We equip and maintain small assembly and labelling lines for electronics plants, and want to build our own handling station instead of buying robots in. We need a four-axis SCARA arm on a workstation cabinet.

1. Volume: 60 stations a year for five years.
2. Reach 500 mm from the shoulder axis, working in to 180 mm. Payload 6 kg, tool included.
3. With 6 kg at full reach: swing either joint 90° in 0.6 s, lift 100 mm in 0.3 s, and turn a load of 0.03 kg·m² half round in 0.4 s. Two shifts a day, moving half the time.
4. Return to a taught point within ±0.03 mm.
5. At least 170 mm of vertical travel over the bare worktop, and a 100 N press downward.
6. Our tools clamp on a round end, 20 mm h7, 30 mm long, with a 14 mm through bore.
7. The forearm must offer 26 signal wires, two camera links, and two 4 mm and two 6 mm air lines.
8. Our work nest is held sideways by M5 screws at four supports on a 275 × 376 mm rectangle. It rests on a fifth in the middle, 38 mm above the worktop. The tool must reach that middle.
9. A clear way of 100 × 180 mm down through the worktop for our camera, its centre within reach.
10. Worktop 980 mm above the floor, to match our feeder tables, adjustable by 10 mm each way. Cabinet floor space 1,250 × 1,050 mm; mass under 450 kg.
11. Supply 230 V, 1,100 W.
12. One emergency stop outside the arm's sweep and one wherever the operator stands; our guard must act like them. Mains lockable off. The load stays up if power fails, and work resumes without a homing run.
13. Cost: €12,000 a station, and €40,000 for all tooling.

The maker runs a general machine, sheet-metal and finishing shop, with foundries, moulders, forges, extruders, printers and stone works within reach.

---

**What the cycle asks of each axis**

A 90° swing in 0.6 s, half speeding up and half slowing, takes 17.5 rad/s² and peaks at 300°/s. With the arm straight I estimate 9.2 kg of forearm at 0.39 m, 6.7 kg of quill and load at 0.5 m, and 0.4 kg·m² for link and rotors. That makes 3.5 kg·m² and 61 N·m at the shoulder. With both joints swinging together it is about 79 N·m there and 28 N·m at the elbow. Moving half the time, the effective values are 56 and 20 N·m.

The lift needs 4.4 m/s². That is 95 N for 6.7 kg, and some 60 N more for the turning nut, pulley and rotor. The roll needs 0.03 × 78.5 = 2.4 N·m.

**Arm lengths: 300 and 200 mm**

Folded to 150°, this pair works in to 161 mm. Two arms of 250 mm would reach in to 129 mm, which nobody asks for. The elbow would then carry its load at 250 mm, with 1.56 times the inertia.

**Shoulder and elbow without backlash**

At 500 mm, 0.03 mm is 12 arc seconds. A planetary gearbox with one arc minute of play would already give 0.15 mm. Both joints therefore get strain wave reducers, whose crossed roller bearings also carry the arm.

- Shoulder: size 25, 81:1 with the output on the circular spline. The 400 W motor gives 1.27 × 81 = 103 N·m, so the reducer sets the rating: 63 N·m, 137 peak.
- Elbow: size 20, 51:1, with the same motor, rated 25 N·m and 56 peak.

Sixteen M4 screws at 4 N·m clamp the shoulder output with about 5 kN each. Friction then holds 16 × 5,000 × 0.15 × 0.0385 = 460 N·m.

Each joint ends on a solid stop cushioned by rubber: first contact is at 133.5° and 150.8°, just past the working ranges of 132° and 150°. At the drive's peak torque the elbow's buffer sees about 4 MPa. The shoulder's takes 137/0.089 = 1,540 N on the 12 × 9 mm that the bolt's head covers, or 14 MPa. That is too much for NBR, so it needs a larger buffer or one of polyurethane. Both have to be tested. A runaway at full speed bottoms both.

**One shaft that lifts and turns**

A separate slide would have to lift the roll motor with the load. Instead, a hollow 20 mm shaft carries both screw and spline grooves. Turning the screw nut lifts it; turning both nuts rolls it. Its end is the tool seat, with 38 mm free below the stop collar. The three spline grooves run on through it, but leave 83% of the round for a clamp.

The lead is 20 mm. The lift peaks at 0.67 m/s, which is 2,400 rpm at the motor through the 30:36 belt; half the lead would double that. The 200 W motor gives 0.64 × 1.2 × 2π/0.02 × 0.9 = 217 N, rated as 215.

The roll needs 13.5:1. In one 5 mm pitch stage with a 16-tooth pinion, the wheel would be 344 mm across, twice the forearm's width. Two belts, 20:90 and 16:48, fit. The 100 W motor then gives 0.32 × 13.5 × 0.94 = 4.1 N·m, and the drive limits the peak to 8.

A shaft held only at the screw nut would screw itself down, so both motors have brakes. The load asks 66 N × 0.02/2π = 0.21 N·m at the spline nut; the roll brake holds 4.3.

**Metal and tooling for 300 arms**

The inner link is a 6063 extrusion, 122 × 65 mm. The sawn length weighs about 3.6 kg, against 8.8 kg for a solid block. Both reducer seats are cut with one faced deck as their datum, so bow and twist in the bar do not tilt the axes.

Base, cable bracket and forearm chassis are A356 sand castings. Die casting tools would use up the budget for 60 a year. The castings have draft, and machining stock where they mate. The base has 5.5 mm side walls and a milled top plate.

One mould is worth paying for: the 3 mm ABS forearm cover, which is large and needed 300 times. It parts at the rim. The small covers are printed in PA12 without tools. Motor plates are laser-cut steel, slotted to tension the belts.

**A top that stays flat under a swinging arm**

A steel top of the same mass would be about 35 mm thick, and would need stress relief, grinding over a metre and rust protection. A bought granite plate, 1,000 × 880 × 96 mm, arrives lapped. Stainless inserts are bonded in for the screws that end in the stone.

The 120 × 204 mm camera opening is centred 255 mm from the shoulder. Milled feet and turned posts hold the nest, with an angle on each corner post for its side screw.

The frame is welded 75 × 75 × 3 mm tube, with eight pads under the stone. Friction at the feet resists about 389 × 9.81 × 0.5 × 0.61 = 1,160 N·m, so the shoulder's 137 N·m cannot turn the station.

**Getting the harness past two solid joints**

The motors fill both joint axes. Hollow drives would let cables through, but cost more. The harness goes up a hollow bracket behind the base and over the link in a corrugated conduit, whose ends swivel on the two axes. Clamps at both ends confine the twist to about 0.9 m. The forearm panel carries a 26-pole socket, two camera sockets and four air fittings.

**Stopping and isolating**

Stop button and lockable isolator sit on the rear panel, 682 mm from the shoulder; the nose sweeps 568. A second stop on a 4 m lead follows the operator and parks by magnet. Both stops and the guard act on the bought controller's two-channel input, which brakes the axes and then cuts torque. A battery keeps the absolute encoders counting.

A button on the forearm opens both holding brakes by hand. Fed directly, it would let up to 6.7 kg fall on whoever reaches under the quill. It therefore gets its 24 V only through contacts of the controller's relays that short the windings of the lift and roll motors. The load's 0.21 N·m at the screw nut is 0.175 at the lift motor, which gives 0.64/1.6 = 0.4 N·m/A. With an assumed 4 Ω per phase, the shorted motor resists with 0.4²/(3 × 4) = 0.013 N·m per rad/s. It then turns at 13 rad/s and the quill sinks at about 35 mm/s, which has to be tested.

**Building and servicing it**

The frame is welded, coated and wired before the granite goes on. Shoulder drive, link and forearm are built as units and stacked. Covers come off with the harness connected. The elbow motor lifts out without parting the joint, once its generator screw is undone through the grease hole and the brake board is out of the way. The shoulder motor comes out downward, so arm and top plate must first be lifted off; dowels bring them back to place.

**Check against the brief**

- Volume: the processes suit 60 a year; shop hours per station are still to be worked out.
- Reach and payload: 500 mm and 6 kg met. Inner radius 161 mm, except in two rear corners: with both joints folded in the same sense, the cover would hit the bracket from 108° at the shoulder with the elbow at 130° or more, and from 116° with it at 120°. The controller has to be set to bar them, so 180 mm is missed there; the buyer has yet to say whether he needs those corners. If he does, the bracket has to go and the harness needs another route.
- Cycle: met by calculation, with peaks of 79 and 28 N·m, 155 N and 2.4 N·m against 137, 56, 640 and 8; to be tested. Life on two shifts isn't shown: with both joints swinging, the shoulder's reducer lasts (63/79)³ = 0.51 of its rated hours. Its maker's figures must show whether that will do or a larger size is needed.
- Repeatability: to be tested.
- Travel: met for the bare shaft, which touches the stone after 192 mm; a tool that reaches below the shaft's end takes its length off this. The full stroke is 200, so the controller has to be set to stop it at 190 there. Press: met, 215 N rated.
- Tool end and forearm services: met, with 38 mm of 20 h7 and a 14 mm bore; 26 poles, two camera links, two 4 mm and two 6 mm air lines.
- Nest: met, on 275 × 376 mm with its rest 38 mm up; its middle is 410 mm from the shoulder. One corner support is out of the tool's reach.
- Camera way: met, 120 × 204 mm for 100 × 180.
- Height: met, with 18 mm down and more up. Floor space: met, about 1,118 × 935 mm over feet and parked stop box. Mass: met, 389 kg estimated.
- Supply: the controller is rated 1,100 W. All moves at once peak at (79 + 28) × 5.24 + 155 × 0.67 + 2.4 × 15.7 = 700 W at the axes; losses come on top, draw to be measured.
- Stops, isolation, holding and restart: provided; to be tested.
- Cost: not costed; quotes must be set against €12,000 and €40,000 before release. Sand castings, the extrusion, printed small covers, a single mould and solid-shaft drives serve it.

Weak spots still open: the shoulder's buffer has to be changed, as shown above. After a full-speed runaway, buffer and reducer need inspection, and the shock on the reducer has to be worked out. The quill is bare and greased; if the buyer's products can't bear that, it needs a bellows. Harness life over two shifts is unproven and calls for a flexing test.

design.py (build123d, millimetres) builds the pieces and their assembly, and ends with product, the parts list, where each made piece names the folder of its shop programs. Its other words: bodies: what moves as one, the first standing still; joins: how the copies of a body hold; joints: a tree, each at 0 in the pose drawn; stops: copies that meet at the end of a range; loops: pins that close a linkage; couples: gears, screws, belts and cables; cables: drawn only; order: each copy with the way it comes from, and how far; show: about six seconds of the product at work; yearly: how many are made in a year; spec: the ratings, loads, sizes and flows of such a product; drives: what moves each axis; tools: tool points with their payload; unit: two parts of one bought reducer or screw. Part 1 of 6:

FILE: design.py
"""Four-axis SCARA arm, 500 mm reach and 6 kg, on a granite-topped cabinet."""

import functools
import math
from typing import NamedTuple

from build123d import *


# ---------------------------------------------------------------- holes and patterns

PITCH = {3: 0.5, 4: 0.7, 5: 0.8, 6: 1.0, 8: 1.25, 10: 1.5, 12: 1.75, 20: 2.5}
CLEAR = {3: 3.4, 4: 4.5, 5: 5.5, 6: 6.6, 8: 9.0}
COUNTERBORE = {3: 6.5, 4: 8.0, 5: 10.0, 6: 11.0, 8: 15.0}
COUNTERSINK = {3: 6.8, 4: 9.0, 5: 11.2}
WASHER = {4: (4.3, 9, 0.8), 5: (5.3, 10, 1.0), 8: (8.4, 16, 1.6), 12: (13, 24, 2.5)}
WIDE_M6, WIDE_M12 = 7.5, 17  # screw holes that take up the errors of the welded frame
RIVET_HOLE, RIVET_HEAD, RIVET_THREAD, CLINCH_HOLE = 9, 11.3, (5, 14.5), 5.4  # M6 rivet nuts in the tubes, M4 clinch nuts in sheet
FIT = 0.02  # play of a pilot in its bore, taken off the pilot
LEAD_IN = 0.5
REAM_STOCK, REAM_ROOM = 0.2, 1.8  # the drill is so much smaller than the reamer, and goes so much deeper
CENTRE = [(0, 0)]


class Holes(NamedTuple):
    """Like holes in one face, whose z points out of the metal. kind: drill, ream, ream blind, tap (blind) or tap through."""

    face: Plane
    at: list
    d: float
    depth: float
    kind: str = "drill"
    bore: tuple = (0, 0)  # counterbore: diameter, depth
    sink: float = 0  # diameter of a 90 degree countersink
    fine: float = 0  # pitch of a fine thread

    @property
    def pitch(self):
        return self.fine or PITCH[self.d]

    def seats(self, frame=Location(), lift=0):
        """Where the screws of these holes bear."""
        return [frame * self.face.location * Pos(x, y, lift - self.bore[1]) for x, y in self.at]

    def threads(self):
        ends = [[list(self.face.from_local_coords((x, y, z))) for z in (0, -self.depth)] for x, y in self.at]
        return [{"male": False, "d": self.d, "pitch": self.pitch, "from": a, "to": b} for a, b in ends]


def top(z):
    return Plane.XY.offset(z)


def under(z):
    return Plane((0, 0, z), (1, 0, 0), (0, 0, -1))


def facing(origin, way, across=(0, 1, 0)):
    return Plane(origin, across, way)


def clearance(face, at, m, depth, sunk=0):
    return Holes(face, at, CLEAR[m], depth, bore=(COUNTERBORE[m], sunk) if sunk else (0, 0))


def countersunk(face, at, m, depth):
    return Holes(face, at, CLEAR[m], depth, sink=COUNTERSINK[m])


def polar(r, angle, x=0):
    return x + r * math.cos(math.radians(angle)), r * math.sin(math.radians(angle))


def circle_of(count, pcd, start=0, x=0):
    return [polar(pcd / 2, start + 360 * k / count, x) for k in range(count)]


def pairs(*points):
    """Each point and its mirror image across y = 0."""
    return [(x, side * y) for x, y in points for side in (1, -1)]


def corners(x, y):
    return pairs((x, y), (-x, y))


def shifted(points, x, y=0):
    return [(u + x, v + y) for u, v in points]


def mirrored(half):
    """A closed outline from its half at y > 0."""
    return [*half, *[(x, -y) for x, y in reversed(half) if y]]


def grown(points, by):
    """An anticlockwise outline moved outward; by is one distance, or one for each corner."""
    moved = []
    for k, point in enumerate(points):
        before, here, after = (Vector(*points[(k + step) % len(points)]) for step in (-1, 0, 1))
        a, b = (way.normalized().cross(Vector(0, 0, 1)) for way in (here - before, after - here))
        shift = (a + b) * ((by[k] if isinstance(by, list) else by) / (1 + a.dot(b)))
        moved.append((point[0] + shift.X, point[1] + shift.Y))
    return moved


class Tooth(NamedTuple):
    """A timing belt's pitch, pitch line and back; the depth, root radius and tip radius of its pulleys' grooves."""

    pitch: float
    line: float
    back: float
    depth: float
    root: float
    tip: float


class Stage(NamedTuple):
    """A timing belt on a small and a large pulley, whose toothed faces begin at z."""

    tooth: Tooth
    teeth: tuple
    length: int
    width: float
    z: float
    face: float

    @property
    def centres(self):
        (small, large), pitch = self.teeth, self.tooth.pitch
        free = self.length - pitch * (small + large) / 2
        return round((free + math.sqrt(free**2 - 2 * (pitch * (large - small) / math.pi) ** 2)) / 4, 1)

    @property
    def tips(self):
        return [round(count * self.tooth.pitch / math.tau - self.tooth.line, 2) for count in self.teeth]

    @property
    def high(self):
        return self.z + self.face


SMALL, LARGE = 0, 1

# ---------------------------------------------------------------- axes

INNER_ARM, OUTER_ARM = 300, 200
J1_RANGE, J2_RANGE, J4_RANGE, STROKE = 132, 150, 360, 200
J1_POSE, J2_POSE = 1.5, -7
OVERTRAVEL_UP, OVERTRAVEL_DOWN = 10, 12
ROBOT_X, ROBOT_Y = -64, 210

# ---------------------------------------------------------------- granite and cabinet

TABLE_L, TABLE_W, TABLE_TOP, STONE_T, STONE_EDGE = 1000, 880, 980, 96, 2
TUBE, TUBE_WALL, TUBE_R, PAD_T = 75, 3, 6, 15
FRAME_BOTTOM, FRAME_TOP = 115, TABLE_TOP - STONE_T - PAD_T
POST_X, POST_Y = (TABLE_L - TUBE) / 2, (TABLE_W - TUBE) / 2
LONG_SPAN, SHORT_SPAN = TABLE_L - 2 * TUBE, TABLE_W - 2 * TUBE
SILL, LINTEL = FRAME_BOTTOM + TUBE, FRAME_TOP - TUBE
CROSS_RAIL_X = -70
PADS_AT = [*corners(POST_X, POST_Y), (0, POST_Y), (0, -POST_Y), (POST_X, 0), (-POST_X, 0)]
PAD_SIZE, PAD_R = 71, 5
PAD_THREAD = Holes(top(PAD_T), CENTRE, 12, PAD_T, "tap through")
FOOT_THREAD = Holes(top(PAD_T), CENTRE, 20, PAD_T, "tap through")
FOOT_D, FOOT_PAD_T, FOOT_STEM_TOP = 130, 7, 150

SHEET_T, TRAY_DEPTH, PANEL_GAP, PANEL_PLAY = 1.5, 24, 2.5, 1.5  # shims take up the play over panels and doors
HINGE_IN, HINGE_D, HINGE_HOLE, HINGE_COLLAR, HINGE_BUSH_H, DOOR_PLAY = 20, 8.6, 9, 2, 7, 0.25  # concealed pin hinges
PANEL_SCREW_IN = 12  # from the cabinet's face
PANEL_H, DOOR_H = LINTEL - SILL - PANEL_PLAY, LINTEL - SILL - 2 * HINGE_COLLAR - PANEL_PLAY - DOOR_PLAY
DOOR_GAP, HINGE_GAP = 3, 4  # between the doors, and beside each post, which the door's edge passes by 1.7 as it swings
SIDE_W, REAR_W, DOOR_W = LONG_SPAN - 2 * PANEL_GAP, SHORT_SPAN - 2 * PANEL_GAP, (SHORT_SPAN - DOOR_GAP) / 2 - HINGE_GAP
DOOR_Y, HINGE_Y = (DOOR_W + DOOR_GAP) / 2, SHORT_SPAN / 2 - HINGE_GAP - HINGE_IN
DOOR_SWING = 132.6
SIDE_SCREWS, REAR_SCREWS = (-380, 0, 380), (-HINGE_Y, 0, HINGE_Y)
RAIL_OUTER_ROW, RAIL_INNER_ROW = TUBE / 2 - PANEL_SCREW_IN, -22
# Holes that get no rivet nut vent the tubes for welding and coating
LONG_RAIL_HOLES = Holes(top(TUBE / 2), [(x, y) for x in SIDE_SCREWS for y in (RAIL_OUTER_ROW, RAIL_INNER_ROW)], RIVET_HOLE, TUBE_WALL, sink=RIVET_HEAD)
SHORT_RAIL_HOLES = Holes(top(TUBE / 2), [(x, RAIL_OUTER_ROW) for x in REAR_SCREWS], RIVET_HOLE, TUBE_WALL, sink=RIVET_HEAD)
HANDLE_Y, HANDLE_CUTOUT = 58, (38, 116)
HANDLE_X, HINGE_X = HANDLE_Y - DOOR_Y, DOOR_W / 2 - HINGE_IN
MULLION_W, MULLION_T = 50, 8  # a flat bar that both doors shut against
LOCK_Y, LOCK_HEAD, LOCK_D, LOCK_SQUARE, LOCK_BOSS = 34, 14, 12, 8, 22
TONGUE_Z, TONGUE_L, TONGUE_W, TONGUE_T = TRAY_DEPTH + MULLION_T, 45, 19, 3  # the key turns it behind the mullion
LOCK_THREAD = Holes(top(TONGUE_Z + TONGUE_T), CENTRE, 6, 10, "tap")
# Mains entry, isolator and stop button share the rear panel's near corner, 680 from the shoulder; the nose sweeps 568
GLANDS_AT, GLAND_HOLE = [(-250, 0), (-180, 0)], 16.2  # mains cord, lead of the stop box
STOP_BUTTON_AT, ISOLATOR_AT, SWITCH_HOLE = (-315, 250), (-315, 150), 22.3
STOP_BOX_AT, STOP_BOX, STOP_BOX_H = (-220, 240), 68, 52  # a second stop for the operator's place, parked on its magnet
STOP_BOX_GLAND, STOP_BOX_NECK, STOP_BOX_MAGNET, MAGNET_STUD = (18, 22), (22, 8), (43, 6), (6, 8)  # diameter, length
MUSHROOM = [(15, 0), (15, 6), (11, 7), (11, 15), (20, 17), (20, 25), (14, 30), (0, 32)]
ISOLATOR_BODY, ISOLATOR_L, ISOLATOR_NECK = 46, 50, 8
# A key on the isolator's neck stands in the recess of its hole, IEC 60947-5-1 size D22, so that the switch can't turn with its handle
SWITCH_RECESS_W, SWITCH_RECESS_H, SWITCH_KEY_PLAY = 3.2, 24.1, 0.2  # the height counts from the hole's far side
SWITCH_RECESS_END = SWITCH_RECESS_H - SWITCH_HOLE / 2

FLOOR_L, FLOOR_W, FLOOR_T, FLOOR_LIP, FLOOR_LIP_L = LONG_SPAN - 6, 790, 2, 22, SHORT_SPAN - 10  # floor and electrics
CONTROLLER_AT, CONTROLLER_SIZE, CONTROLLER_EARS = (-130, 215), (330, 260, 140), corners(130, 142)  # clear of all holes in the stone
SOCKET_OUT, CONTROLLER_SOCKETS = 18, [(-90, 90), (40, 90), (90, 90), (-30, 90)]  # mains, signal, motor power, stop circuit
GEAR_PLATE_AT, GEAR_PLATE_W, GEAR_PLATE_H, GEAR_PLATE_FOOT, GEAR_PLATE_ROOF = (200, -200), 240, 300, 30, 85
GEAR_PLATE_SCREWS, GEAR_SCREW_OUT = (-90, 90), -16
DIN_RAIL_AT, DIN_RAIL_SCREWS = (-40, 190), [(-50, 0), (50, 0)]
FILTER_AT, FILTER_SCREWS = (75, 130), pairs((0, 55))
FILTER_END, TERMINAL_L, TERMINAL_Z = 40, 8, 24
LUG_T, LUG_REACH, LUG_BARREL, LOCK_WASHER_T, STUD_FLANGE_T, STUD_L = 0.8, 17, 4.4, 0.5, 1, 8
PLATE_STUDS = [(0, 45, 0), (-90, 135, 180), (100, 250, 0)]  # place and lug's angle: filter, frame, arm
STRAP_TOP, STRAP_FOOT, STRAP_POST_IN, STRAP_PANEL_IN = SILL + 260, SILL + 100, 20, 65  # earth straps from the posts to the panels
GEAR_PLATE_HOLES = Holes(top(FLOOR_T), [*shifted(DIN_RAIL_SCREWS, *DIN_RAIL_AT), *shifted(FILTER_SCREWS, *FILTER_AT)], CLINCH_HOLE, FLOOR_T)
FLOOR_SCREWS = Holes(top(FLOOR_T), pairs(*[(x, POST_Y + RAIL_INNER_ROW) for x in SIDE_SCREWS]), WIDE_M6, FLOOR_T)
GEAR_PLATE_FEET = [(GEAR_PLATE_AT[0] + GEAR_SCREW_OUT, GEAR_PLATE_AT[1] + y) for y in GEAR_PLATE_SCREWS]
FLOOR_HOLES = Holes(top(FLOOR_T), [*shifted(CONTROLLER_EARS, *CONTROLLER_AT), *GEAR_PLATE_FEET], CLINCH_HOLE, FLOOR_T)

# Inserts bonded in the stone: outside diameter, length, thread, thread depth
SMALL_INSERT, LARGE_INSERT, LIFT_INSERT = (13, 22, 5, 14), (18, 32, 8, 22), (38, 60, 20, 40)
BOND_GAP, INSERT_SUNK = 0.2, 0.2
OPENING_AT, OPENING_SIZE, OPENING_R = (38, -24), (120, 204), 15
STONE_BOLTS = Holes(top(0), PADS_AT, WIDE_M12, STONE_T, bore=(30, 42))
SERVICE_HOLES, SERVICE_D, SERVICE_PITCH = pairs((116, 340), (391, 340)), 30, 60
GROMMET_AT, GROMMET_D = (-440, 336), 50
CABLE_HOLE_AT, CABLE_HOLE_D = (-326, 294), 50  # behind the base
FEEDER_ROWS = [(-391, 0), (-359, 5), (-308, 5), (-231, 0), (-153, 0), (-74, 0)]
SPARE_INSERTS = [
    *[(x + k * 23, y) for x in (-407, 11) for k in range(3) for y in (-288, -243)],
    *[(x, -46 + side * (88 + out)) for x, out in FEEDER_ROWS for side in (1, -1)],
    *[(-362, 219 + k * 25) for k in range(3)], (-310, 219), (0, -223), (-2, -147), (22, -142), (58, -142), (-33, 417),
    *[(x + side * SERVICE_PITCH / 2, y) for x, y in SERVICE_HOLES for side in (1, -1)],
]
EDGE_INSERTS = [(-408 + k * 190, -417) for k in range(3)]
FACE_INSERTS, LIFT_X = (-345, -115, 115, 345), 352

# ---------------------------------------------------------------- fixtures and adapter

FIXTURES_AT = [(116, -238), (391, 138), (391, -238), (116, 138)]
FIXTURE_T, FIXTURE_FOOT, FIXTURE_SEAT = 10, (52, 104), (42, 68)  # width across the flats, diameter
FIXTURE_BUSH_D, FIXTURE_POST_D, FIXTURE_POST_H = 30, 18, 28
FIXTURE_COLLAR_D, FIXTURE_COLLAR_H = 42, 14
FIXTURE_FOOT_SCREWS = clearance(top(FIXTURE_T), corners(19, 38), 5, FIXTURE_T, 5.5)
FIXTURE_SEAT_SCREWS = clearance(top(FIXTURE_T), corners(14.5, 22.5), 4, FIXTURE_T, 4.5)
FIXTURE_SEAT_THREADS = Holes(top(FIXTURE_T), FIXTURE_SEAT_SCREWS.at, 4, FIXTURE_T, "tap through")
FIXTURE_POST_SCREW = clearance(under(0), CENTRE, 5, FIXTURE_T, 5.5)
FIXTURE_POST_THREADS = [Holes(end, CENTRE, 5, 9, "tap") for end in (top(FIXTURE_POST_H), under(0))]
FIXTURE_COLLAR_SCREW = Holes(facing((FIXTURE_COLLAR_D / 2, 0, FIXTURE_COLLAR_H / 2), (1, 0, 0)), CENTRE, 4, (FIXTURE_COLLAR_D - FIXTURE_POST_D) / 2 + 1, "tap through")
ANGLE_W, ANGLE_BACK, ANGLE_FRONT, ANGLE_WALL, ANGLE_H = 30, -13, 20, 6, 36
ANGLE_SCREW = clearance(top(FIXTURE_T), CENTRE, 5, FIXTURE_T, 5.5)
ANGLE_EYE = clearance(facing((ANGLE_FRONT, 0, 23), (1, 0, 0)), CENTRE, 5, ANGLE_WALL, 3)
CENTRE_AT, CENTRE_FOOT, CENTRE_BLOCK, CENTRE_R, CENTRE_PIN_H = (253, -50), 74, 50, 4, 18
CENTRE_FOOT_SCREWS = clearance(top(FIXTURE_T), corners(30, 30), 5, FIXTURE_T, 5.5)
CENTRE_BLOCK_SCREWS = clearance(top(FIXTURE_T), corners(19.5, 19.5), 4, FIXTURE_T, 3)
CENTRE_BLOCK_THREADS = Holes(top(FIXTURE_T), CENTRE_BLOCK_SCREWS.at, 4, FIXTURE_T, "tap through")
CENTRE_PIN_THREAD = Holes(top(FIXTURE_T), CENTRE, 5, FIXTURE_T, "tap through")
CENTRE_PIN_SCREW = clearance(top(CENTRE_PIN_H), CENTRE, 5, CENTRE_PIN_H, 5.5)
CENTRE_PIN = [(0, 0), (14, 0), (14, 5), (12, 5), (12, 16), (10, CENTRE_PIN_H), (0, CENTRE_PIN_H)]
CENTRE_PIN_WAIST = (18, 5, 5)  # diameter, height and width

# From here on, sizes count from the shoulder axis on the mounting face.
ADAPTER_T, ADAPTER_REAR, ADAPTER_FRONT, ADAPTER_HALF, ADAPTER_CUT = 25, -161, 148, 90, 69
BASE_BOLTS_AT, DOWELS_AT, DOWEL_D, DOWEL_L = pairs((-129, 75), (41, 75)), pairs((-107, 77), (24, 77)), 6, 20
ADAPTER_BOLTS = clearance(top(0), pairs((-125, 40), (25, 40)), 8, ADAPTER_T, 9)  # under the base
# The adapter stands on two dowels in the stone, whose bushes are bonded with the adapter as their jig
STONE_DOWELS_AT, DOWEL_SUNK = [(-140, 0), (40, 0)], 10
BUSH_BORE = Holes(top(0), CENTRE, DOWEL_D, DOWEL_SUNK, "ream blind", sink=DOWEL_D + 2 * LEAD_IN)
ADAPTER_HOLES = [
    ADAPTER_BOLTS,
    Holes(top(0), BASE_BOLTS_AT, 8, ADAPTER_T, "tap through"),
    Holes(top(0), [(x, y) for x in (83, 133) for y in (4, 54)], 6, ADAPTER_T, "tap through"),
    Holes(top(0), [*DOWELS_AT[::2], *STONE_DOWELS_AT], DOWEL_D, ADAPTER_T, "ream"),
]

# ---------------------------------------------------------------- base

BASE_FRONT, BASE_REAR, BASE_HALF, BASE_CORNER = 62, -165, 62, 12
BASE_TOP, TOP_PLATE_T, BASE_FOOT_T, BASE_FOOT_HALF = 214, 14, 12, 88
HOUSING_TOP = BASE_TOP - TOP_PLATE_T
BASE_WALL, BASE_REAR_WALL, LEDGE_W, LEDGE_H = 5.5, 9, 10, 18
DRAFT = math.tan(math.radians(1.2))
STOCK = 2.5  # machining allowance of the castings
TOP_SCREWS_AT = pairs((48, 48), (-90, 54), (-153, 54))
BASE_BOLTS, BASE_LAND = clearance(under(0), BASE_BOLTS_AT, 8, BASE_FOOT_T), 64.5  # the foot is milled flat outside this half width, into the slope at the wall's root
BASE_DOWELS, DOWEL_SLOT = Holes(under(0), DOWELS_AT[2:], DOWEL_D, BASE_FOOT_T, "ream"), 11  # the rear dowel stands in a slot
TOP_DOWELS_AT = [(30, 54), (-137, -54)]  # the top plate comes back onto them after a change of motor
TOP_DOWEL_SLOT = 8  # its rear dowel stands in a slot that points at the front one, and so only clocks the plate
BASE_TOP_DOWELS = Holes(top(HOUSING_TOP), TOP_DOWELS_AT, DOWEL_D, DOWEL_SUNK, "ream blind")
BASE_REAR_FACE = facing((BASE_REAR, 0, 0), (-1, 0, 0), (0, -1, 0))
SOCKET_Z, SOCKET_WINDOW, HARNESS_Z, HARNESS_WINDOW, WINDOW_R = 48, (88, 46), 160, (44, 44), 7
BRACKET_SCREWS_AT = [(y, z) for y in (-38, 38) for z in (136, 166)]
SOCKET_PLATE, SOCKET_PLATE_T, PLATE_T, PLATE_R = (114, 62), 5, 3, 3
SOCKET_PLATE_SCREWS = clearance(top(SOCKET_PLATE_T), corners(50, 24), 4, SOCKET_PLATE_T)
BASE_TOP_THREADS = Holes(top(HOUSING_TOP), TOP_SCREWS_AT, 6, 12, "tap")
BASE_EARTH = Holes(BASE_REAR_FACE, [(-53, 95)], 4, BASE_REAR_WALL + 2, "tap through")
BASE_REAR_THREADS = [
    BASE_EARTH,
    Holes(BASE_REAR_FACE, BRACKET_SCREWS_AT, 5, BASE_REAR_WALL, "tap through"),
    Holes(BASE_REAR_FACE, shifted(SOCKET_PLATE_SCREWS.at, 0, SOCKET_Z), 4, BASE_REAR_WALL, "tap through"),
]


class Connector(NamedTuple):
    """A round socket with a square flange for four M3 screws, and its plug."""

    x: float
    tail: float
    flange: float
    screw_pitch: float
    coupling: float
    coupling_pitch: float
    plug_length: float

    @property
    def flange_screws(self):
        return clearance(top(SOCKET_FLANGE_T), corners(self.screw_pitch / 2, self.screw_pitch / 2), 3, SOCKET_FLANGE_T)


# The two rear sockets differ in size, so that neither takes the other's plug
POWER_SHELL, SIGNAL_SHELL = SHELLS = Connector(-29, 28, 38, 31, 33, 1.5, 60), Connector(33, 20, 29, 22, 23, 1, 50)
SOCKET_FLANGE_T, SOCKET_TAIL, COUPLING = 3.5, 16, (6, 17)
POWER_SOCKET, SIGNAL_SOCKET = (Holes(top(SOCKET_PLATE_T), [(shell.x, 0)], shell.tail + 0.4, SOCKET_PLATE_T) for shell in SHELLS)
SOCKET_THREADS = Holes(top(SOCKET_PLATE_T), [at for shell in SHELLS for at in shifted(shell.flange_screws.at, shell.x)], 3, SOCKET_PLATE_T, "tap through")
BASE_AIR_6 = Holes(top(SOCKET_PLATE_T), pairs((-2, 16)), 11, SOCKET_PLATE_T, "tap through", fine=0.75)
BASE_AIR_4 = Holes(top(SOCKET_PLATE_T), pairs((13, 17)), 9, SOCKET_PLATE_T, "tap through", fine=0.75)

HATCH_X, HATCH_SIZE, HATCH_WINDOW, HATCH_WINDOW_R = -132, (62, 94), (46, 78), 4.5  # encoder battery
HATCH_SCREWS = clearance(top(SHEET_T), corners(25, 43), 3, SHEET_T)
BOARD_T, STANDOFF_H, STANDOFF_HOLE, BOARD_HOLE = 1.6, 8, 4.2, 3.2
BATTERY_BOARD, BATTERY_BOARD_HOLES = (42, 74), corners(16.5, 32.5)
CELL_AT, CELL_HOLDER_HOLES = (-3, 0), [(6, 23.3), (-6, -23.3)]
BRAKE_BOARD, BRAKE_BOARD_HOLES = (56, 46), corners(23.5, 18.5)

# End stops, met by the head of an M10 screw, grade 12.9. The controller brakes each axis to rest inside its range; the buffers bear the drives' peak
# torque and a jog past it. After a runaway at full speed they bottom, and buffer and reducer are inspected.
STOP_BOLT, STOP_PLAY = 10, 0.2
# J1: the head passes round the top plate and enters a notch in each side, where a buffer lies on a steel block in a pocket.
# Sizes count outward, and onward from where the head meets its buffer.
J1_STOP_R, J1_STOP_ANGLE, J1_STOP_T, J1_STOP_SUNK = 89, 133.5, 10, 5
J1_BUFFER, J1_STOP_L, J1_STOP_CORNER = (16, 12), 26, 4
J1_BUFFER_AT = (85, 8 + J1_BUFFER[1] / 2)
J1_BLOCK_AT = (J1_BUFFER_AT[0], J1_BUFFER_AT[1] + (J1_BUFFER[1] + J1_STOP_L) / 2)
J1_NOTCH, J1_NOTCH_AT = (22, 40), (87, 0)
J1_STOP_SCREW = clearance(top(J1_STOP_T), CENTRE, 6, J1_STOP_T, 6)
# J2: at 150.8 degrees the head meets the rib of a steel anvil, which slides in an arc pocket of the link and squeezes the whole section of the far buffer.
# The drive's peak is 4.3 MPa there. At 153.6 the anvil meets the pocket's shoulder, before the nose can reach the link
J2_STOP_R, J2_STOP_RADII, J2_STOP_RIB, J2_STOP_HALF, J2_STOP_TRAVEL, J2_STOP_CORNER = 57, (51, 82), 63, 21.1, 2.8, 2
J2_STOP_T, J2_STOP_SUNK = 12, 8  # faced on both sides, so that the rib passes 1 under the chassis
J2_BUFFER_RADII, J2_BUFFER_ARC, J2_BUFFER_PRELOAD = (58, J2_STOP_RADII[1]), 9, 0.2
J2_GUIDE_R, J2_GUIDE_ANGLES, J2_GUIDE_TRAVEL = 73, (169, 191), 8  # two shoulder screws in slots keep the anvil down
GUIDE_SHOULDER, GUIDE_HEAD, GUIDE_THREAD = (4, 5), (7, 3), (3, 6)  # diameter, length


def at_j1_stop(side, out, onward):
    """A place at one of the shoulder's two stops."""
    return Rot(0, 0, side * J1_STOP_ANGLE) * Pos(out, side * onward)


# ---------------------------------------------------------------- motors and reducers


class Frame(NamedTuple):
    """A servo motor's mounting face."""

    size: float
    diagonal: float
    pilot: float
    pcd: float
    screw: int
    shaft: float
    shaft_length: float
    flange: float


class Reducer(NamedTuple):
    """A hat-type strain wave unit with a crossed roller bearing."""

    outside: float
    ring_pcd: float
    output: float
    output_pcd: float
    bore: float
    length: float
    screw: int
    flange_o_ring: float
    link_o_ring: float
    ratio: int

    @property
    def ring_screws(self):
        return clearance(top(RING_T), circle_of(12, self.ring_pcd, 15), self.screw, RING_T)

    @property
    def output_threads(self):
        return Holes(top(self.length), circle_of(16, self.output_pcd), self.screw, 12, "tap")


FRAME_60, FRAME_40 = Frame(60, 80, 50, 70, 5, 14, 30, 7), Frame(40, 54, 30, 46, 4, 8, 25, 5)
STATOR_400, STATOR_200, STATOR_100, J3_BRAKE_L, J4_BRAKE_L, ENCODER_L, PLUG_OUT = 70, 52, 56, 27, 31, 22, 12
KEY_W, KEY_L, KEY_FROM, KEY_SUNK = 5, 12, 17, 3  # DIN 6885
SIZE_25, SIZE_20 = Reducer(110, 102, 85, 77, 60, 34, 4, 90, 65, 80), Reducer(90, 84, 70, 62, 48, 33.5, 3, 74, 52, 50)
RING_T, GENERATOR_FLOOR = 22, 3
O_RING_CORD, O_RING_GROOVE = 1.5, (2, 1.15)
FLANGE_WEB, FLANGE_POCKET, SEAL_D, SEAL_W, PILOT_DEPTH, SHAFT_WAY = 14, 82, 24, 6, 3.5, 20  # the way passes the shaft with its key
# An H7 register on each flange centres the reducer's outer ring. Only the clamped rim lies on the face, over the O-ring; the diaphragm flexes over a relief.
REGISTER_WALL, REGISTER_H, DIAPHRAGM_RELIEF = 1.5, 3, 1
MOTOR_THREADS = Holes(under(-FLANGE_WEB), circle_of(4, FRAME_60.pcd, 45), FRAME_60.screw, 8.5, "tap")
SHAFT_THREAD = Holes(top(FRAME_60.shaft_length), CENTRE, 5, 12, "tap")

# ---------------------------------------------------------------- inner link

LINK_BOTTOM, LINK_H, LINK_HALF, LINK_REAR, LINK_FRONT = 220, 65, 61, -60, INNER_ARM + 51
LINK_TOP, LINK_MID = LINK_BOTTOM + LINK_H, LINK_BOTTOM + LINK_H / 2
LINK_BAND, LINK_SHOULDER, LINK_CORNER_R = 6, 57.5, 8
LINK_DECK, LINK_CELL_HALF, LINK_CELL_R, LINK_SEAT, LINK_SEAT_CLEAR = 12, 55, 5, 10, 0.5
LINK_LAND, LINK_STOCK = 100, 1  # each deck is extruded with a land that is faced off, as the datum of the two reducer seats
CAP_L, CAP_W, CAP_H, CAP_WALL, CAP_SCREW_LAND = 124, 100, 13, 2.5, 3
CAP_GROOVE = (2, 1)  # in the middle of its front: width, depth
CAP_J1_X, CAP_J2_X = LINK_REAR + CAP_L / 2, LINK_FRONT - CAP_L / 2
CAP_SCREWS = Holes(top(CAP_H), corners(55, 43), CLEAR[3], CAP_H, bore=(7, CAP_H - CAP_SCREW_LAND))
END_CAP_T = 9
END_CAP_SCREWS = Holes(top(END_CAP_T), corners(50, 26), CLEAR[3], END_CAP_T, bore=(7, END_CAP_T - CAP_SCREW_LAND))
J1_SEAT, J2_SEAT = LINK_TOP - LINK_SEAT, LINK_BOTTOM + LINK_SEAT
J1_OUTPUT_SCREWS = clearance(top(LINK_TOP), SIZE_25.output_threads.at, 4, LINK_SEAT)
J2_OUTPUT_SCREWS = clearance(under(LINK_BOTTOM), circle_of(16, SIZE_20.output_pcd, 0, INNER_ARM), 3, LINK_SEAT)
CLAMP_RING_T, CLAMP_RING_W = 2, 3.2  # steel under the heads of the output screws: thickness, and width beside each hole
J1_STOP_BOLT = Holes(under(LINK_BOTTOM), [(J1_STOP_R, 0)], STOP_BOLT, LINK_DECK, "tap through")
J2_STOP_THREADS = Holes(top(LINK_TOP - J2_STOP_SUNK), [polar(J2_GUIDE_R, angle, INNER_ARM) for angle in J2_GUIDE_ANGLES], GUIDE_THREAD[0], LINK_DECK - J2_STOP_SUNK, "tap through")
# Under each cap a plug lets grease in, and a key to the wave generator's screw, which frees the motor
PLUG_THREAD, PLUG_PITCH, PLUG_L, PLUG_HEAD = 12, 1.5, 12, (17, 3)  # DIN 908
GREASE_HOLES = [Holes(face, [(x, 0)], PLUG_THREAD, LINK_DECK, "tap through", fine=PLUG_PITCH) for face, x in ((top(LINK_TOP), 0), (under(LINK_BOTTOM), INNER_ARM))]
LINK_TOP_HOLES = [J1_OUTPUT_SCREWS, GREASE_HOLES[0], J2_STOP_THREADS, Holes(top(LINK_TOP), shifted(CAP_SCREWS.at, CAP_J1_X), 3, 8, "tap")]
LINK_UNDER_HOLES = [J2_OUTPUT_SCREWS, GREASE_HOLES[1], J1_STOP_BOLT, Holes(under(LINK_BOTTOM), shifted(CAP_SCREWS.at, CAP_J2_X), 3, 8, "tap")]
LINK_ENDS = [facing((LINK_FRONT, 0, LINK_MID), (1, 0, 0)), facing((LINK_REAR, 0, LINK_MID), (-1, 0, 0), (0, -1, 0))]
LINK_END_HOLES = [Holes(end, END_CAP_SCREWS.at, 3, 8, "tap") for end in LINK_ENDS]

J1_FLANGE_Z, J1_FLANGE_D = J1_SEAT - SIZE_25.length, SIZE_25.outside + 2 * REGISTER_WALL
J1_FLANGE_T, J1_FLANGE_PILOT, J1_PILOT_H = J1_FLANGE_Z - BASE_TOP, 90, 3
J1_FLANGE_SCREWS = clearance(under(HOUSING_TOP), circle_of(12, SIZE_25.ring_pcd), 4, TOP_PLATE_T, 4.5)
TOP_PLATE_SCREWS = clearance(top(BASE_TOP), TOP_SCREWS_AT, 6, TOP_PLATE_T, 6.5)
TOP_PLATE_HOLES = [
    TOP_PLATE_SCREWS,
    Holes(top(BASE_TOP), TOP_DOWELS_AT[:1], DOWEL_D, TOP_PLATE_T, "ream"),
    Holes(top(BASE_TOP - J1_STOP_SUNK), [(*at_j1_stop(side, *J1_BLOCK_AT).position,)[:2] for side in (1, -1)], 6, TOP_PLATE_T - J1_STOP_SUNK, "tap through"),
    Holes(top(BASE_TOP), shifted(HATCH_SCREWS.at, HATCH_X), 3, 8, "tap"),
]

# ---------------------------------------------------------------- cable bracket and conduit

BRACKET_HALF, BRACKET_BOX_HALF, BRACKET_BACK, BRACKET_TOP, BRACKET_PLATE_T = 43, 47, -213, 497, 9
BRACKET_KNEE, BRACKET_CREST, BRACKET_KNEE_R = (BRACKET_BACK, 396), (-54, BRACKET_TOP), 20
BRACKET_TOE, BRACKET_HEEL = (BASE_REAR, 86), (BRACKET_BACK, 128)
# Outlines from the side: x, z and half width of each edge face, then x and z where its bevel meets the flat side
BRACKET_FACETS = [
    (-168, 150, 21, -203, 152), (-168, 356, 21, -205, 386), (-160, 371, 21, -198, 396), (-112, 401, 21, -148, 428), (-62, 431, 24, -100, 443),
    (-46, 436, 27, -55, 448), (0, 436, 34, 0, 448), (13, 441, 37, 12, 449), (38, 470, 37, 32, 472),
    (38, 500, 37, 32, 499.5), (-55, 500, 37, -54.8, 499.5), (-215.5, 398, 37, -215, 397.7), (-215.5, 150, 37, -215, 152),
]
BOX_FACETS = [(-167, 83.5, 41, -166.8, 84), (-162, 83.5, 41, -162.5, 84), (-162, 198, 30, -162.5, 172), (-217, 236, 41, -216.5, 205), (-217, 127.5, 41, -216.5, 128)]
# The cable way, open to the back, and its window to the base
CHANNEL_FACETS = [
    (-172, 65, 16, -174, 68), (-172, 180, 16, -174, 176), (-174, 204, 16, -198, 208), (-174, 358, 16, -198, 383), (-164, 376, 16, -192, 393), (-115, 406, 16, -143, 424),
    (-64, 437, 18, -96, 443), (-46, 442, 21, -53, 450), (-2, 442, 24, -2, 450), (9, 446, 24, 7, 452), (28, 468, 24, 26, 472),
    (28, 525, 24, 26, 524), (-62, 525, 24, -61.7, 524), (-240, 412, 24, -239, 411.5), (-240, 118, 24, -239, 118.5),
]
WINDOW_FACETS = [(-140, 138, 16, -141, 142), (-140, 178, 16, -141, 174), (-180, 178, 16, -179, 174), (-180, 138, 16, -179, 142)]
CHANNEL_HALF = 30
RED_T, RED_GAP = 2.5, 0.3
RED_CHEEK = [(-14, BRACKET_TOP), (-30, 478), (-60, 476), (-90, 469), (-122, 454)]
BRACKET_BACK_FACE = facing((BRACKET_BACK, 0, 0), (-1, 0, 0), (0, -1, 0))
BRACKET_SCREWS = clearance(BRACKET_BACK_FACE, BRACKET_SCREWS_AT, 5, BASE_REAR - BRACKET_BACK)
SLOPE = (Vector(BRACKET_CREST[0], 0, BRACKET_CREST[1]) - Vector(BRACKET_KNEE[0], 0, BRACKET_KNEE[1])).normalized()
BRACKET_SLOPE_FACE = facing((BRACKET_KNEE[0], 0, BRACKET_KNEE[1]), (-SLOPE.Z, 0, SLOPE.X), (0, -1, 0))
RED_THREADS = [Holes(BRACKET_BACK_FACE, [(y, z) for y in (-35.5, 35.5) for z in (185, 330)], 4, 7, "tap"), Holes(BRACKET_SLOPE_FACE, [(-35, 120), (35, 120)], 4, 7, "tap")]
USER_PLATE_FACE = facing(((BRACKET_TOE[0] + BRACKET_HEEL[0]) / 2, 0, (BRACKET_TOE[1] + BRACKET_HEEL[1]) / 2), (BRACKET_TOE[1] - BRACKET_HEEL[1], 0, BRACKET_HEEL[0] - BRACKET_TOE[0]), (0, -1, 0))
USER_PLATE = (90, 62)  # under the bracket
USER_PLATE_SCREWS = clearance(top(PLATE_T), [(-38, 0), (38, 0)], 4, PLATE_T)
D_SUB_CUTOUT, D_SUB_BODY, D_SUB_PITCH = (28.8, 11.4), (27.5, 10.7), 33.3  # shell size A, IEC 60807-3
SCREW_LOCK, SCREW_LOCK_STUD, JACKSCREW = (4.75, 4.8), 5, (2.845, 0.635, 4)  # across flats, height; 4-40 UNC and its depth
USER_CAMERAS = Holes(top(PLATE_T), [(-12, 17), (12, 17)], 12, PLATE_T, "tap through", fine=1)
HEAD_REAR, HEAD_FRONT, HEAD_HALF, HEAD_CORNER = -54, 42, 44, 6
HEAD_SCREWS = clearance(top(BRACKET_PLATE_T), pairs((30, 35), (-42, 35)), 4, BRACKET_PLATE_T, 4.5)
# The harness is taped to a bundle 23.7 across. In the bracket and in the forearm, two screws draw a cap toward a saddle and squeeze a slit
# rubber grip onto it, so that only the 0.9 m between them twists. A clamp's z runs along the bundle, and its saddle lies at +x
GRIP_BORE, GRIP_D, GRIP_SLIT, CLAMP_T, CLAMP_GAP = 22.5, 30, 0.6, 8, 1
CLAMP_SCREW_Y, CLAMP_EAR, CLAMP_BRIDGE = 19.5, (8, 24), (19, 15.5)  # the cap's ears and bridge: height over the bundle's centre, half width
CLAMP_SCREWS = clearance(facing((-CLAMP_EAR[0], 0, 0), (-1, 0, 0)), [(CLAMP_SCREW_Y, 0), (-CLAMP_SCREW_Y, 0)], 3, CLAMP_EAR[0] - CLAMP_GAP / 2)
CLAMP_THREADS = Holes(facing((CLAMP_GAP / 2, 0, 0), (-1, 0, 0)), CLAMP_SCREWS.at, 3, 10, "tap")
BRACKET_CLAMP, BRACKET_SADDLE_T = (-192, 0, 260), 11  # the bracket's saddle is a rib cast across its channel
BRACKET_CLAMP_THREADS = CLAMP_THREADS._replace(face=Plane(Pos(*BRACKET_CLAMP) * CLAMP_THREADS.face.location))
# The twelve lines from the base fill the bundle's circle up to a chord; they pass its window below the middle, in a grip of their own
GRIP_T, GRIP_OVERSIZE, BUNDLE_DROP, BUNDLE_CHORD = 4, 0.8, 8, 3.5
BRACKET_HOLES = [BRACKET_SCREWS, BRACKET_CLAMP_THREADS, *RED_THREADS, Holes(top(BRACKET_TOP), HEAD_SCREWS.at, 4, 10, "tap"), Holes(USER_PLATE_FACE, USER_PLATE_SCREWS.at, 4, 9, "tap")]

CONDUIT_Z = BRACKET_TOP + BRACKET_PLATE_T
CONDUIT_THREAD, CONDUIT_PITCH, NIPPLE_L, SWIVEL_D, SWIVEL_T = 50, 1.5, 8, 68, 4  # M50 x 1.5 fittings for NW 48 conduit
ELBOW_D, ELBOW_R, ELBOW_ANGLE, ELBOW_REACH, SOCKET_D, SOCKET_L = 60, 31, 48, 68, 67, 40
CONDUIT_D, CONDUIT_ROOT, CONDUIT_BORE, CONDUIT_RIBS, CONDUIT_GRIP = 54, 48, 42, 25, 20
ELBOW_BEND = (ELBOW_R * (1 - math.cos(math.radians(ELBOW_ANGLE))), SWIVEL_T + ELBOW_R * math.sin(math.radians(ELBOW_ANGLE)))
ELBOW_MOUTH = tuple(a + b for a, b in zip(ELBOW_BEND, polar(ELBOW_REACH, 90 - ELBOW_ANGLE)))
ARCH_R = (INNER_ARM / 2 - ELBOW_MOUTH[0]) / math.cos(math.radians(ELBOW_ANGLE))
ARCH_Z = ELBOW_MOUTH[1] - ARCH_R * math.sin(math.radians(ELBOW_ANGLE))

# ---------------------------------------------------------------- forearm, from the elbow axis on its underside

FOREARM_Z, COVER_WALL, COVER_DRAFT = 290, 3, math.tan(math.radians(2))
COVER_FILLET = COVER_WALL / 2  # inside corners of the panel's well, and the tower's root
COVER_LEAN = 0.2  # the share of a side's narrowing that is straight draft; the rest is bow
# Cover: x, half width at the rim, height and half width of the shoulder, height and half width of the crown
COVER_ROWS = [
    (-85, 59, 205, 39, 214, 31), (-40, 71, 212, 45, 220, 37), (5, 80, 215, 48, 223, 41), (50, 85, 208, 49, 219, 40), (95, 84, 194, 50, 208, 38),
    (140, 80, 175, 51, 194, 37), (185, 73, 151, 52, 178, 37), (230, 62, 121, 51, 158, 37), (275, 48, 84, 43, 134, 34),
]
# Its ends: z, then x and half width of the back and of the nose
COVER_ENDS = [(-10, -67.5, 65, 268, 49), (50, -65, 61.5, 263, 48), (110, -61.5, 56, 251, 46), (170, -55, 46, 223, 40), (230, -43, 32, 180, 31)]
BACK_CROWN, NOSE_CROWN = 8, 7
SCOOP_FOOT = [(-85, 107), (-20, 105), (45, 98), (110, 85), (175, 68)]  # the lower crease on each side
SCOOP_HEAD = [(-45, 50, 157), (26, 65.3, 128), (73, 70.4, 109), (120, 71.8, 90), (185, 69.1, 64)]  # the upper one
SCOOP_STEP = [(-59, 30), (12, 250)]  # ahead of this line the scoop ends at the upper crease
SCOOP = [(-12, -2.2), (0, 0), (35, 4.2), (80, 5), (130, 4)]  # height over the lower crease, and depth
RELIEF, HEM_H, SHIELD, SHIELD_FOOT = 0.7, 11, [(50, 40), (156, 33)], 261.5  # the hem round the skirt and the face of the nose stand proud
TOWER_D, TOWER_TOP, TOWER_STEP, TOWER_FOOT = 51, 203, 181, (40, 130)
TOWER_THROAT = 43  # passes the stop collar, but no finger
SHOULDER_Z = CONDUIT_Z - FOREARM_Z
PANEL_FACE = Plane((98, 0, 193.5), (1, 0, -0.26), (0.26, 0, 1))
PANEL_L, PANEL_HALF, PANEL_R, PANEL_LEDGE = 112, 29, 5, 4.2
PANEL_LAND, PANEL_LAND_IN = 0.5, 1.5  # the panel lies on a land, so high and so far inside its edge, clear of the well's fillet
PANEL_SCREWS = clearance(top(PLATE_T), corners(51, 24), 3, PLATE_T)
PANEL_CAMERAS = Holes(top(PLATE_T), pairs((-40, 10)), 12, PLATE_T, "tap through", fine=1)
PANEL_D_SUB_AT = (-23, 0)
PANEL_AIR_4 = Holes(top(PLATE_T), pairs((-6, 15)), 9, PLATE_T, "tap through", fine=0.75)
PANEL_AIR_6 = Holes(top(PLATE_T), pairs((9, 14)), 11, PLATE_T, "tap through", fine=0.75)
PANEL_BUTTON = Holes(top(PLATE_T), [(-5, 0)], 12, PLATE_T, "tap through", fine=1)
PANEL_LAMP = Holes(top(PLATE_T), [(34, 0)], 20, PLATE_T, "tap through", fine=1)
LAMP_TAIL, LAMP_TIERS = 13, [(33, 7, 14, 3), (26, 14, 19, 3.5), (17, 19, 22, 2.5)]  # the dome's rings: diameter, foot, top and edge radius
COVER_PILLARS_AT, COVER_PILLAR, COVER_BOSS_D = pairs((117, 41)), 160, 9
COVER_DRAW = 0.5  # the pillars end so far over the deck, and their screws draw the cover down on its ribs
COVER_RIBS_AT, COVER_RIB_T = pairs((-8, 66), (112, 73), (180, 63)), 1.5  # they stand on the chassis
NOSE_RIBS_AT, NOSE_RIB_T, NOSE_RIB_SUNK, NOSE_NOTCH = pairs((250, 26)), 1.9, 3.5, (2, 4)  # they key the nose into notches of the chassis, so wide and deep
SLOT, SLOT_DRAFT = (-120, 45.3, 0, 35.3), 1  # the cover's back is open, to lift off past the conduit: x and radius of the slot's two ends
REAR_GAP, REAR_FRONT, REAR_BOSS_D, REAR_SEAT_X, REAR_SCREWS_AT = 0.5, -12, 12, -56.5, [(27, 11), (-27, 11)]  # the rear cover shuts it
REAR_SEAT = facing((REAR_SEAT_X, 0, 0), (-1, 0, 0), (0, -1, 0))
REAR_COVER_SCREWS = Holes(REAR_SEAT.offset(11), REAR_SCREWS_AT, CLEAR[4], 11, bore=(9, 6))
# Beside the slot, two screws draw pads in the skirt against the chassis's milled back
SKIRT_SCREWS, SKIRT_PAD_W, SKIRT_PAD_Z = Holes(REAR_SEAT.offset(8), [(50, 16), (-50, 16)], CLEAR[4], 8, bore=(8.5, 4.3)), 8, 11
INSERT_M3, INSERT_M4 = (4, 4), (5, 6)  # outside diameter, length

# Chassis and belt drives
DECK, CHASSIS_FLOOR, CHASSIS_GAP = 22, 5, 1.5
NUT_BOSS_D, NUT_BOSS_H, NUT_SEAT_D, NUT_SEAT_Z = 64, 3, 66, 4  # the boss passes over the link when the elbow folds
HTD_5M, GT_3, GROOVE_FLANK = Tooth(5, 0.57, 1.7, 2.16, 1.63, 0.45), Tooth(3, 0.38, 1.27, 1.17, 0.9, 0.25), 6
RIM_T, RIM_H, CHEEK_T, CHEEK_H = 1.2, 1.6, 1, 2.5  # a made pulley has one rim, and those of a pair lie on opposite sides; a bought motor pulley has two cheeks
# Each small pulley has six teeth or more in mesh. At J4's peak the first belt pulls 62 N and the second 209 N.
J3_STAGE = Stage(HTD_5M, (30, 36), 430, 10, 54, 11)

J4_FIRST = Stage(GT_3, (20, 90), 300, 9, 34, 11)
J4_SECOND = Stage(HTD_5M, (16, 48), 390, 12, 8, 13.5)
J3_MOTOR_X, PINION_X = OUTER_ARM - J3_STAGE.centres, OUTER_ARM - J4_SECOND.centres
J4_MOTOR_X = PINION_X + J4_FIRST.centres
J3_PILLAR, J3_PLATE_T, J3_PILLARS_AT, J3_PLATE = 45, 5, corners(20, 60), (66, 136)
J4_PILLAR, J4_PLATE_T, J4_PILLARS_AT, J4_PLATE = 25, 4, corners(12, 44), (46, 104)
J3_MOTOR_Z, J4_MOTOR_Z = DECK + J3_PILLAR + J3_PLATE_T, DECK + J4_PILLAR + J4_PLATE_T
TENSION_TRAVEL, SPRING_WASHER_T = 4, 0.9
# The pinion runs between two bearings in a yoke. The upper one, F6001, is held by its flange; the lower one, 6800, floats in its H7 seat.
UPPER_BEARING, LOWER_BEARING, BEARING_FLANGE, FLANGE_RECESS = (12, 28, 8), (10, 19, 5), (30.5, 1.5), 31  # bore, outside, width
CARRIER_BOTTOM, CARRIER_TOP, CARRIER_SIZE, CARRIER_R, CARRIER_BODY, CARRIER_EAR_T = 1.5, 31.5, (36, 108), 5, 54, 6
CARRIER_FLOOR, CARRIER_CEILING = CARRIER_BOTTOM + LOWER_BEARING[2], CARRIER_TOP - UPPER_BEARING[2]
CARRIER_WINDOW, CARRIER_WINDOW_R, CARRIER_SCREWS_AT = 43, 4.5, pairs((0, 48))
RETAINER_THREADS, RETAINER = Holes(top(CARRIER_TOP), pairs((0, 18.5)), 3, 10, "tap through"), (3.2, 9, 0.8)
WHEEL_BORE, WHEEL_KEY, WHEEL_KEY_L, WHEEL_KEY_SUNK, WHEEL_KEY_Z = 10, 3, 8, 1.8, 38.5
WHEEL_RECESS, WHEEL_HUB, WHEEL_WEB = 74, 20, (37, 40)  # the lift motor's shaft dips into the upper recess
WHEEL_WASHER_D, WHEEL_WASHER_T = 16, 3  # it bridges the hub's bore, and clamps wheel and inner ring to the pinion's shoulder

QUILL_D, QUILL_BORE, QUILL_TIP, QUILL_TOP, LEAD = 20, 14, -123, 296, 20
COLLAR_D, COLLAR_H, COLLAR_SLIT, COLLAR_SCREW_X, COLLAR_SEAT = 38, 14, 1.5, 14, 4
NUT_BODY, NUT_FLANGE, NUT_FLANGE_T, NUT_PCD, NUT_D = 48, 64, 6, 56, 39.5  # size 2020 ball screw spline
SPLINE_NUT_L, SPLINE_NUT_TOP, SPLINE_SEAT, SPLINE_PCD = 59, 15, 36, 30
SPLINE_WEB, SPLINE_SEAT_H, SPLINE_BELL = 3, 2, 65.2  # the pulley hangs like a bell over the nut's flange
# The lower collar stops on a steel sleeve, which grows with the nut and so stays tight when warm; it is wider than the nose's mouth.
SPLINE_NUT_END, SLEEVE_END, SLEEVE_D, SLEEVE_GRIP, SLEEVE_TIGHT = SPLINE_NUT_TOP - SPLINE_NUT_L, -61, 42, 21, 0.05
SLEEVE_NECK, SLEEVE_SHOULDER, SLEEVE_WEB, SLEEVE_LEDGE, SLEEVE_WAY, NOSE_MOUTH = 37, -54, 3, 34, 26, 40
SCREW_NUT_L, SCREW_PULLEY_WEB, SCREW_PCD = 45, 4, 31
SCREW_PULLEY_TOP = QUILL_TOP - COLLAR_H - STROKE - OVERTRAVEL_DOWN
SCREW_NUT_TOP = SCREW_PULLEY_TOP - SCREW_PULLEY_WEB
LOWER_COLLAR_Z = SLEEVE_END - OVERTRAVEL_UP - COLLAR_H
NUT_CARRIER_D, NUT_CARRIER_TOP, NUT_CARRIER_PILOT, NUT_CARRIER_PILOT_H, NUT_CARRIER_FLAT = 108, 40, 88, 2, 35.5
NUT_CARRIER_ROOM, NUT_CARRIER_CEILING, BELT_WAY = 82, DECK + 2, 80  # over the spline pulley and its belt
NUT_SCREWS_AT, NUT_BEARING_L, NUT_RACE = circle_of(6, NUT_PCD, 30), 13, 5
NUT_FLANGE_SCREWS = clearance(top(NUT_FLANGE_T), NUT_SCREWS_AT, 4, NUT_FLANGE_T)
NUT_CARRIER_SCREWS = clearance(top(NUT_CARRIER_TOP), pairs(polar(49, 45), polar(49, 110)), 4, NUT_CARRIER_TOP - DECK, 6)
NUT_CARRIER_HOLES = [NUT_CARRIER_SCREWS, Holes(top(NUT_CARRIER_TOP), NUT_SCREWS_AT, 4, 11.5, "tap")]
SPLINE_PULLEY_SCREWS = clearance(top(SPLINE_NUT_TOP + SPLINE_WEB), circle_of(4, SPLINE_PCD, 45), 4, SPLINE_WEB)
SCREW_PULLEY_SCREWS = countersunk(top(SCREW_PULLEY_TOP), circle_of(4, SCREW_PCD, 45), 4, SCREW_PULLEY_WEB)

J2_FLANGE_Z = J2_SEAT + SIZE_20.length - FOREARM_Z
J2_FLANGE_D, J2_RIM_D, J2_RIM_T = SIZE_20.outside + 2 * REGISTER_WALL, 114, 6
J2_RIM_AT = circle_of(8, 103, 22.5)
J2_RIM_SCREWS = clearance(under(J2_FLANGE_Z - DECK - J2_RIM_T), J2_RIM_AT, 5, J2_RIM_T)
NOSE_T, NOSE_TAIL, NOSE_HALF, NOSE_TIP = 2.5, 66, 35, OUTER_ARM + 52
NOSE = [(39, 0), (38, -14), (34, -31), (28, -36), (26, -37), (26, -57), (25, -58)]
NOSE_INSIDE = [(36.5, 0), (35.7, -14), (32, -30), (23.7, -35.5), (23.7, -55), (23, -56), (NOSE_MOUTH / 2, -56), (NOSE_MOUTH / 2, -58)]
# A flat on each side of the nose faces the link when the elbow folds: its direction, and its outline outside and inside
NOSE_FLAT_AT, NOSE_FLAT, NOSE_FLAT_INSIDE = 116, [(38.5, 0), (30, -8.5), (27, -31), (27, -40)], [(35.8, 0), (28, -7.8), (25, -31), (25, -40)]
NOSE_SCREWS = clearance(under(-NOSE_T), [(OUTER_ARM + 47.5, 0), *pairs((122, 31))], 3, NOSE_T)
BELT_WELL, BELT_WINDOW, YOKE_WINDOW = (16, 42), (136, 40, 24), (42, 60)  # radii at its two ends; x, length and width of the window in its floor; the way of the yoke
CHASSIS_POCKETS, CHASSIS_POCKET = pairs((108, 59)), (22, 24)
CHASSIS_BACK, CHASSIS_NOSE = [(REAR_SEAT_X - STOCK, 52)], [(254, 42), (260, 15), (260, 0)]
CHASSIS_STATIONS, CHASSIS_R = (-48, -10, 30, 70, 110, 150, 185, 215, 242), 8
COVER_SCREWS = clearance(under(0), COVER_PILLARS_AT, 4, DECK, 5)
J2_STOP_BOLT = Holes(under(0), [(J2_STOP_R, 0)], STOP_BOLT, DECK, "tap through", bore=(16.5, 6))  # the head passes 1 over the link's faced deck
ACCESSORY_AT = pairs((OUTER_ARM + 45, 15), (OUTER_ARM, 52), (OUTER_ARM - 35, 50), (OUTER_ARM - 55, 56), (58, 66), (78, 66))
CHASSIS_UNDER_HOLES = [
    COVER_SCREWS,
    J2_STOP_BOLT,
    Holes(under(0), ACCESSORY_AT, 4, 12, "tap"),
    Holes(under(0), NOSE_SCREWS.at, 3, 8, "tap"),
    Holes(under(-NUT_BOSS_H), shifted(NUT_SCREWS_AT, OUTER_ARM), 4, NUT_BOSS_H + NUT_SEAT_Z, "tap through"),
]
CHASSIS_REAR_THREADS = Holes(REAR_SEAT, [*REAR_SCREWS_AT, *SKIRT_SCREWS.at], 4, 9, "tap")
CHASSIS_EARTH = Holes(top(DECK), [(-46, -44)], 4, 11, "tap")
CHASSIS_TOP_HOLES = [
    CHASSIS_EARTH,
    Holes(top(DECK), [*J2_RIM_AT, *shifted(J3_PILLARS_AT, J3_MOTOR_X)], 5, 12, "tap"),
    Holes(top(DECK), [*shifted(J4_PILLARS_AT, J4_MOTOR_X), *shifted(CARRIER_SCREWS_AT, PINION_X), *shifted(NUT_CARRIER_SCREWS.at, OUTER_ARM)], 4, 11, "tap"),
]
LEG_W, LEG_Y, LEG_T, LEG_FOOT, LEG_HEAD, LEG_BOARD_Z = 66, 35, 2, 22, 18, 122
CONDUIT_RING, CONDUIT_RING_T, CONDUIT_RING_BOSS = (68, 68), 9, (60, COVER_WALL)
LEG_BOTTOM, LEG_TOP = DECK + J2_RIM_T, SHOULDER_Z - CONDUIT_RING_T - CONDUIT_RING_BOSS[1]
CONDUIT_RING_SCREWS = clearance(top(CONDUIT_RING_T), corners(27, 26), 4, CONDUIT_RING_T, 4.5)
# The harness saddle hangs under the legs' heads, on the ring's two front screws
SADDLE_Z, SADDLE_FRONT, SADDLE_HALF = LEG_TOP - LEG_T - CLAMP_T / 2, 33, 32
SADDLE_THREADS = Holes(top(CLAMP_T / 2), CONDUIT_RING_SCREWS.at[:2], 4, CLAMP_T, "tap through")

J1_FLANGE_HOLES = [Holes(top(0), SIZE_25.ring_screws.at, 4, 10, "tap"), MOTOR_THREADS, Holes(under(-J1_FLANGE_T), J1_FLANGE_SCREWS.at, 4, 12, "tap")]
J2_FLANGE_HOLES = [Holes(top(0), SIZE_20.ring_screws.at, 3, 9, "tap"), MOTOR_THREADS, J2_RIM_SCREWS]
COLLAR_SCREW = clearance(facing((COLLAR_SCREW_X, COLLAR_SEAT, COLLAR_H / 2), (0, 1, 0), (1, 0, 0)), CENTRE, 4, COLLAR_SEAT)
COLLAR_THREAD = Holes(COLLAR_SCREW.face.offset(-COLLAR_SEAT), CENTRE, 4, 15, "tap through")
PINION_FOOT, PINION_END = CARRIER_BOTTOM + 0.5, J4_FIRST.high - 0.5
PINION_THREAD = Holes(top(PINION_END), CENTRE, 4, 10, "tap")
KEY_BACK = FRAME_60.shaft / 2 - KEY_SUNK + KEY_W  # the set screw bears on it
J3_SET_SCREW = Holes(facing((J3_STAGE.tips[SMALL], 0, J3_STAGE.z + J3_STAGE.face / 2), (1, 0, 0)), CENTRE, 4, J3_STAGE.tips[SMALL] - KEY_BACK, "tap through")
J4_HUB_D, J4_HUB_Z, SHAFT_FLAT = 18, J4_MOTOR_Z - FRAME_40.shaft_length, 0.5
J4_SET_SCREW = Holes(facing((J4_HUB_D / 2, 0, J4_HUB_Z + 3.5), (1, 0, 0)), CENTRE, 3, (J4_HUB_D - FRAME_40.shaft) / 2 + 1, "tap through")
LEG_H = LEG_TOP - LEG_BOTTOM
LEG_FOOT_SCREWS = clearance(facing((0, LEG_T, LEG_Y + LEG_T - J2_RIM_AT[1][1]), (0, 1, 0), (1, 0, 0)), [(x, 0) for x, _ in J2_RIM_AT[1:3]], 5, LEG_T)
LEG_HEAD_HOLES = Holes(facing((0, LEG_H, LEG_Y + LEG_T - CONDUIT_RING_SCREWS.at[0][1]), (0, 1, 0), (1, 0, 0)), [(x, 0) for x, _ in CONDUIT_RING_SCREWS.at[::2]], CLINCH_HOLE, LEG_T)
LEG_STANDOFFS = Holes(top(LEG_T), shifted(BRAKE_BOARD_HOLES, 0, LEG_BOARD_Z - LEG_BOTTOM), STANDOFF_HOLE, LEG_T)

# ---------------------------------------------------------------- features


def sketch(points, plane=Plane.XY, radius=0):
    with BuildSketch(plane) as drawn:
        Polygon(*points, align=None)
        if radius:
            fillet(drawn.vertices(), radius)
    return drawn.sketch


def rectangle(size, plane=Plane.XY, radius=0, at=CENTRE):
    with BuildSketch(plane) as drawn:
        with Locations(*at):
            RectangleRounded(*size, radius) if radius else Rectangle(*size)
    return drawn.sketch


def circles(d, plane=Plane.XY, at=CENTRE):
    with BuildSketch(plane) as drawn:
        with Locations(*at):
            Circle(d / 2)
    return drawn.sketch
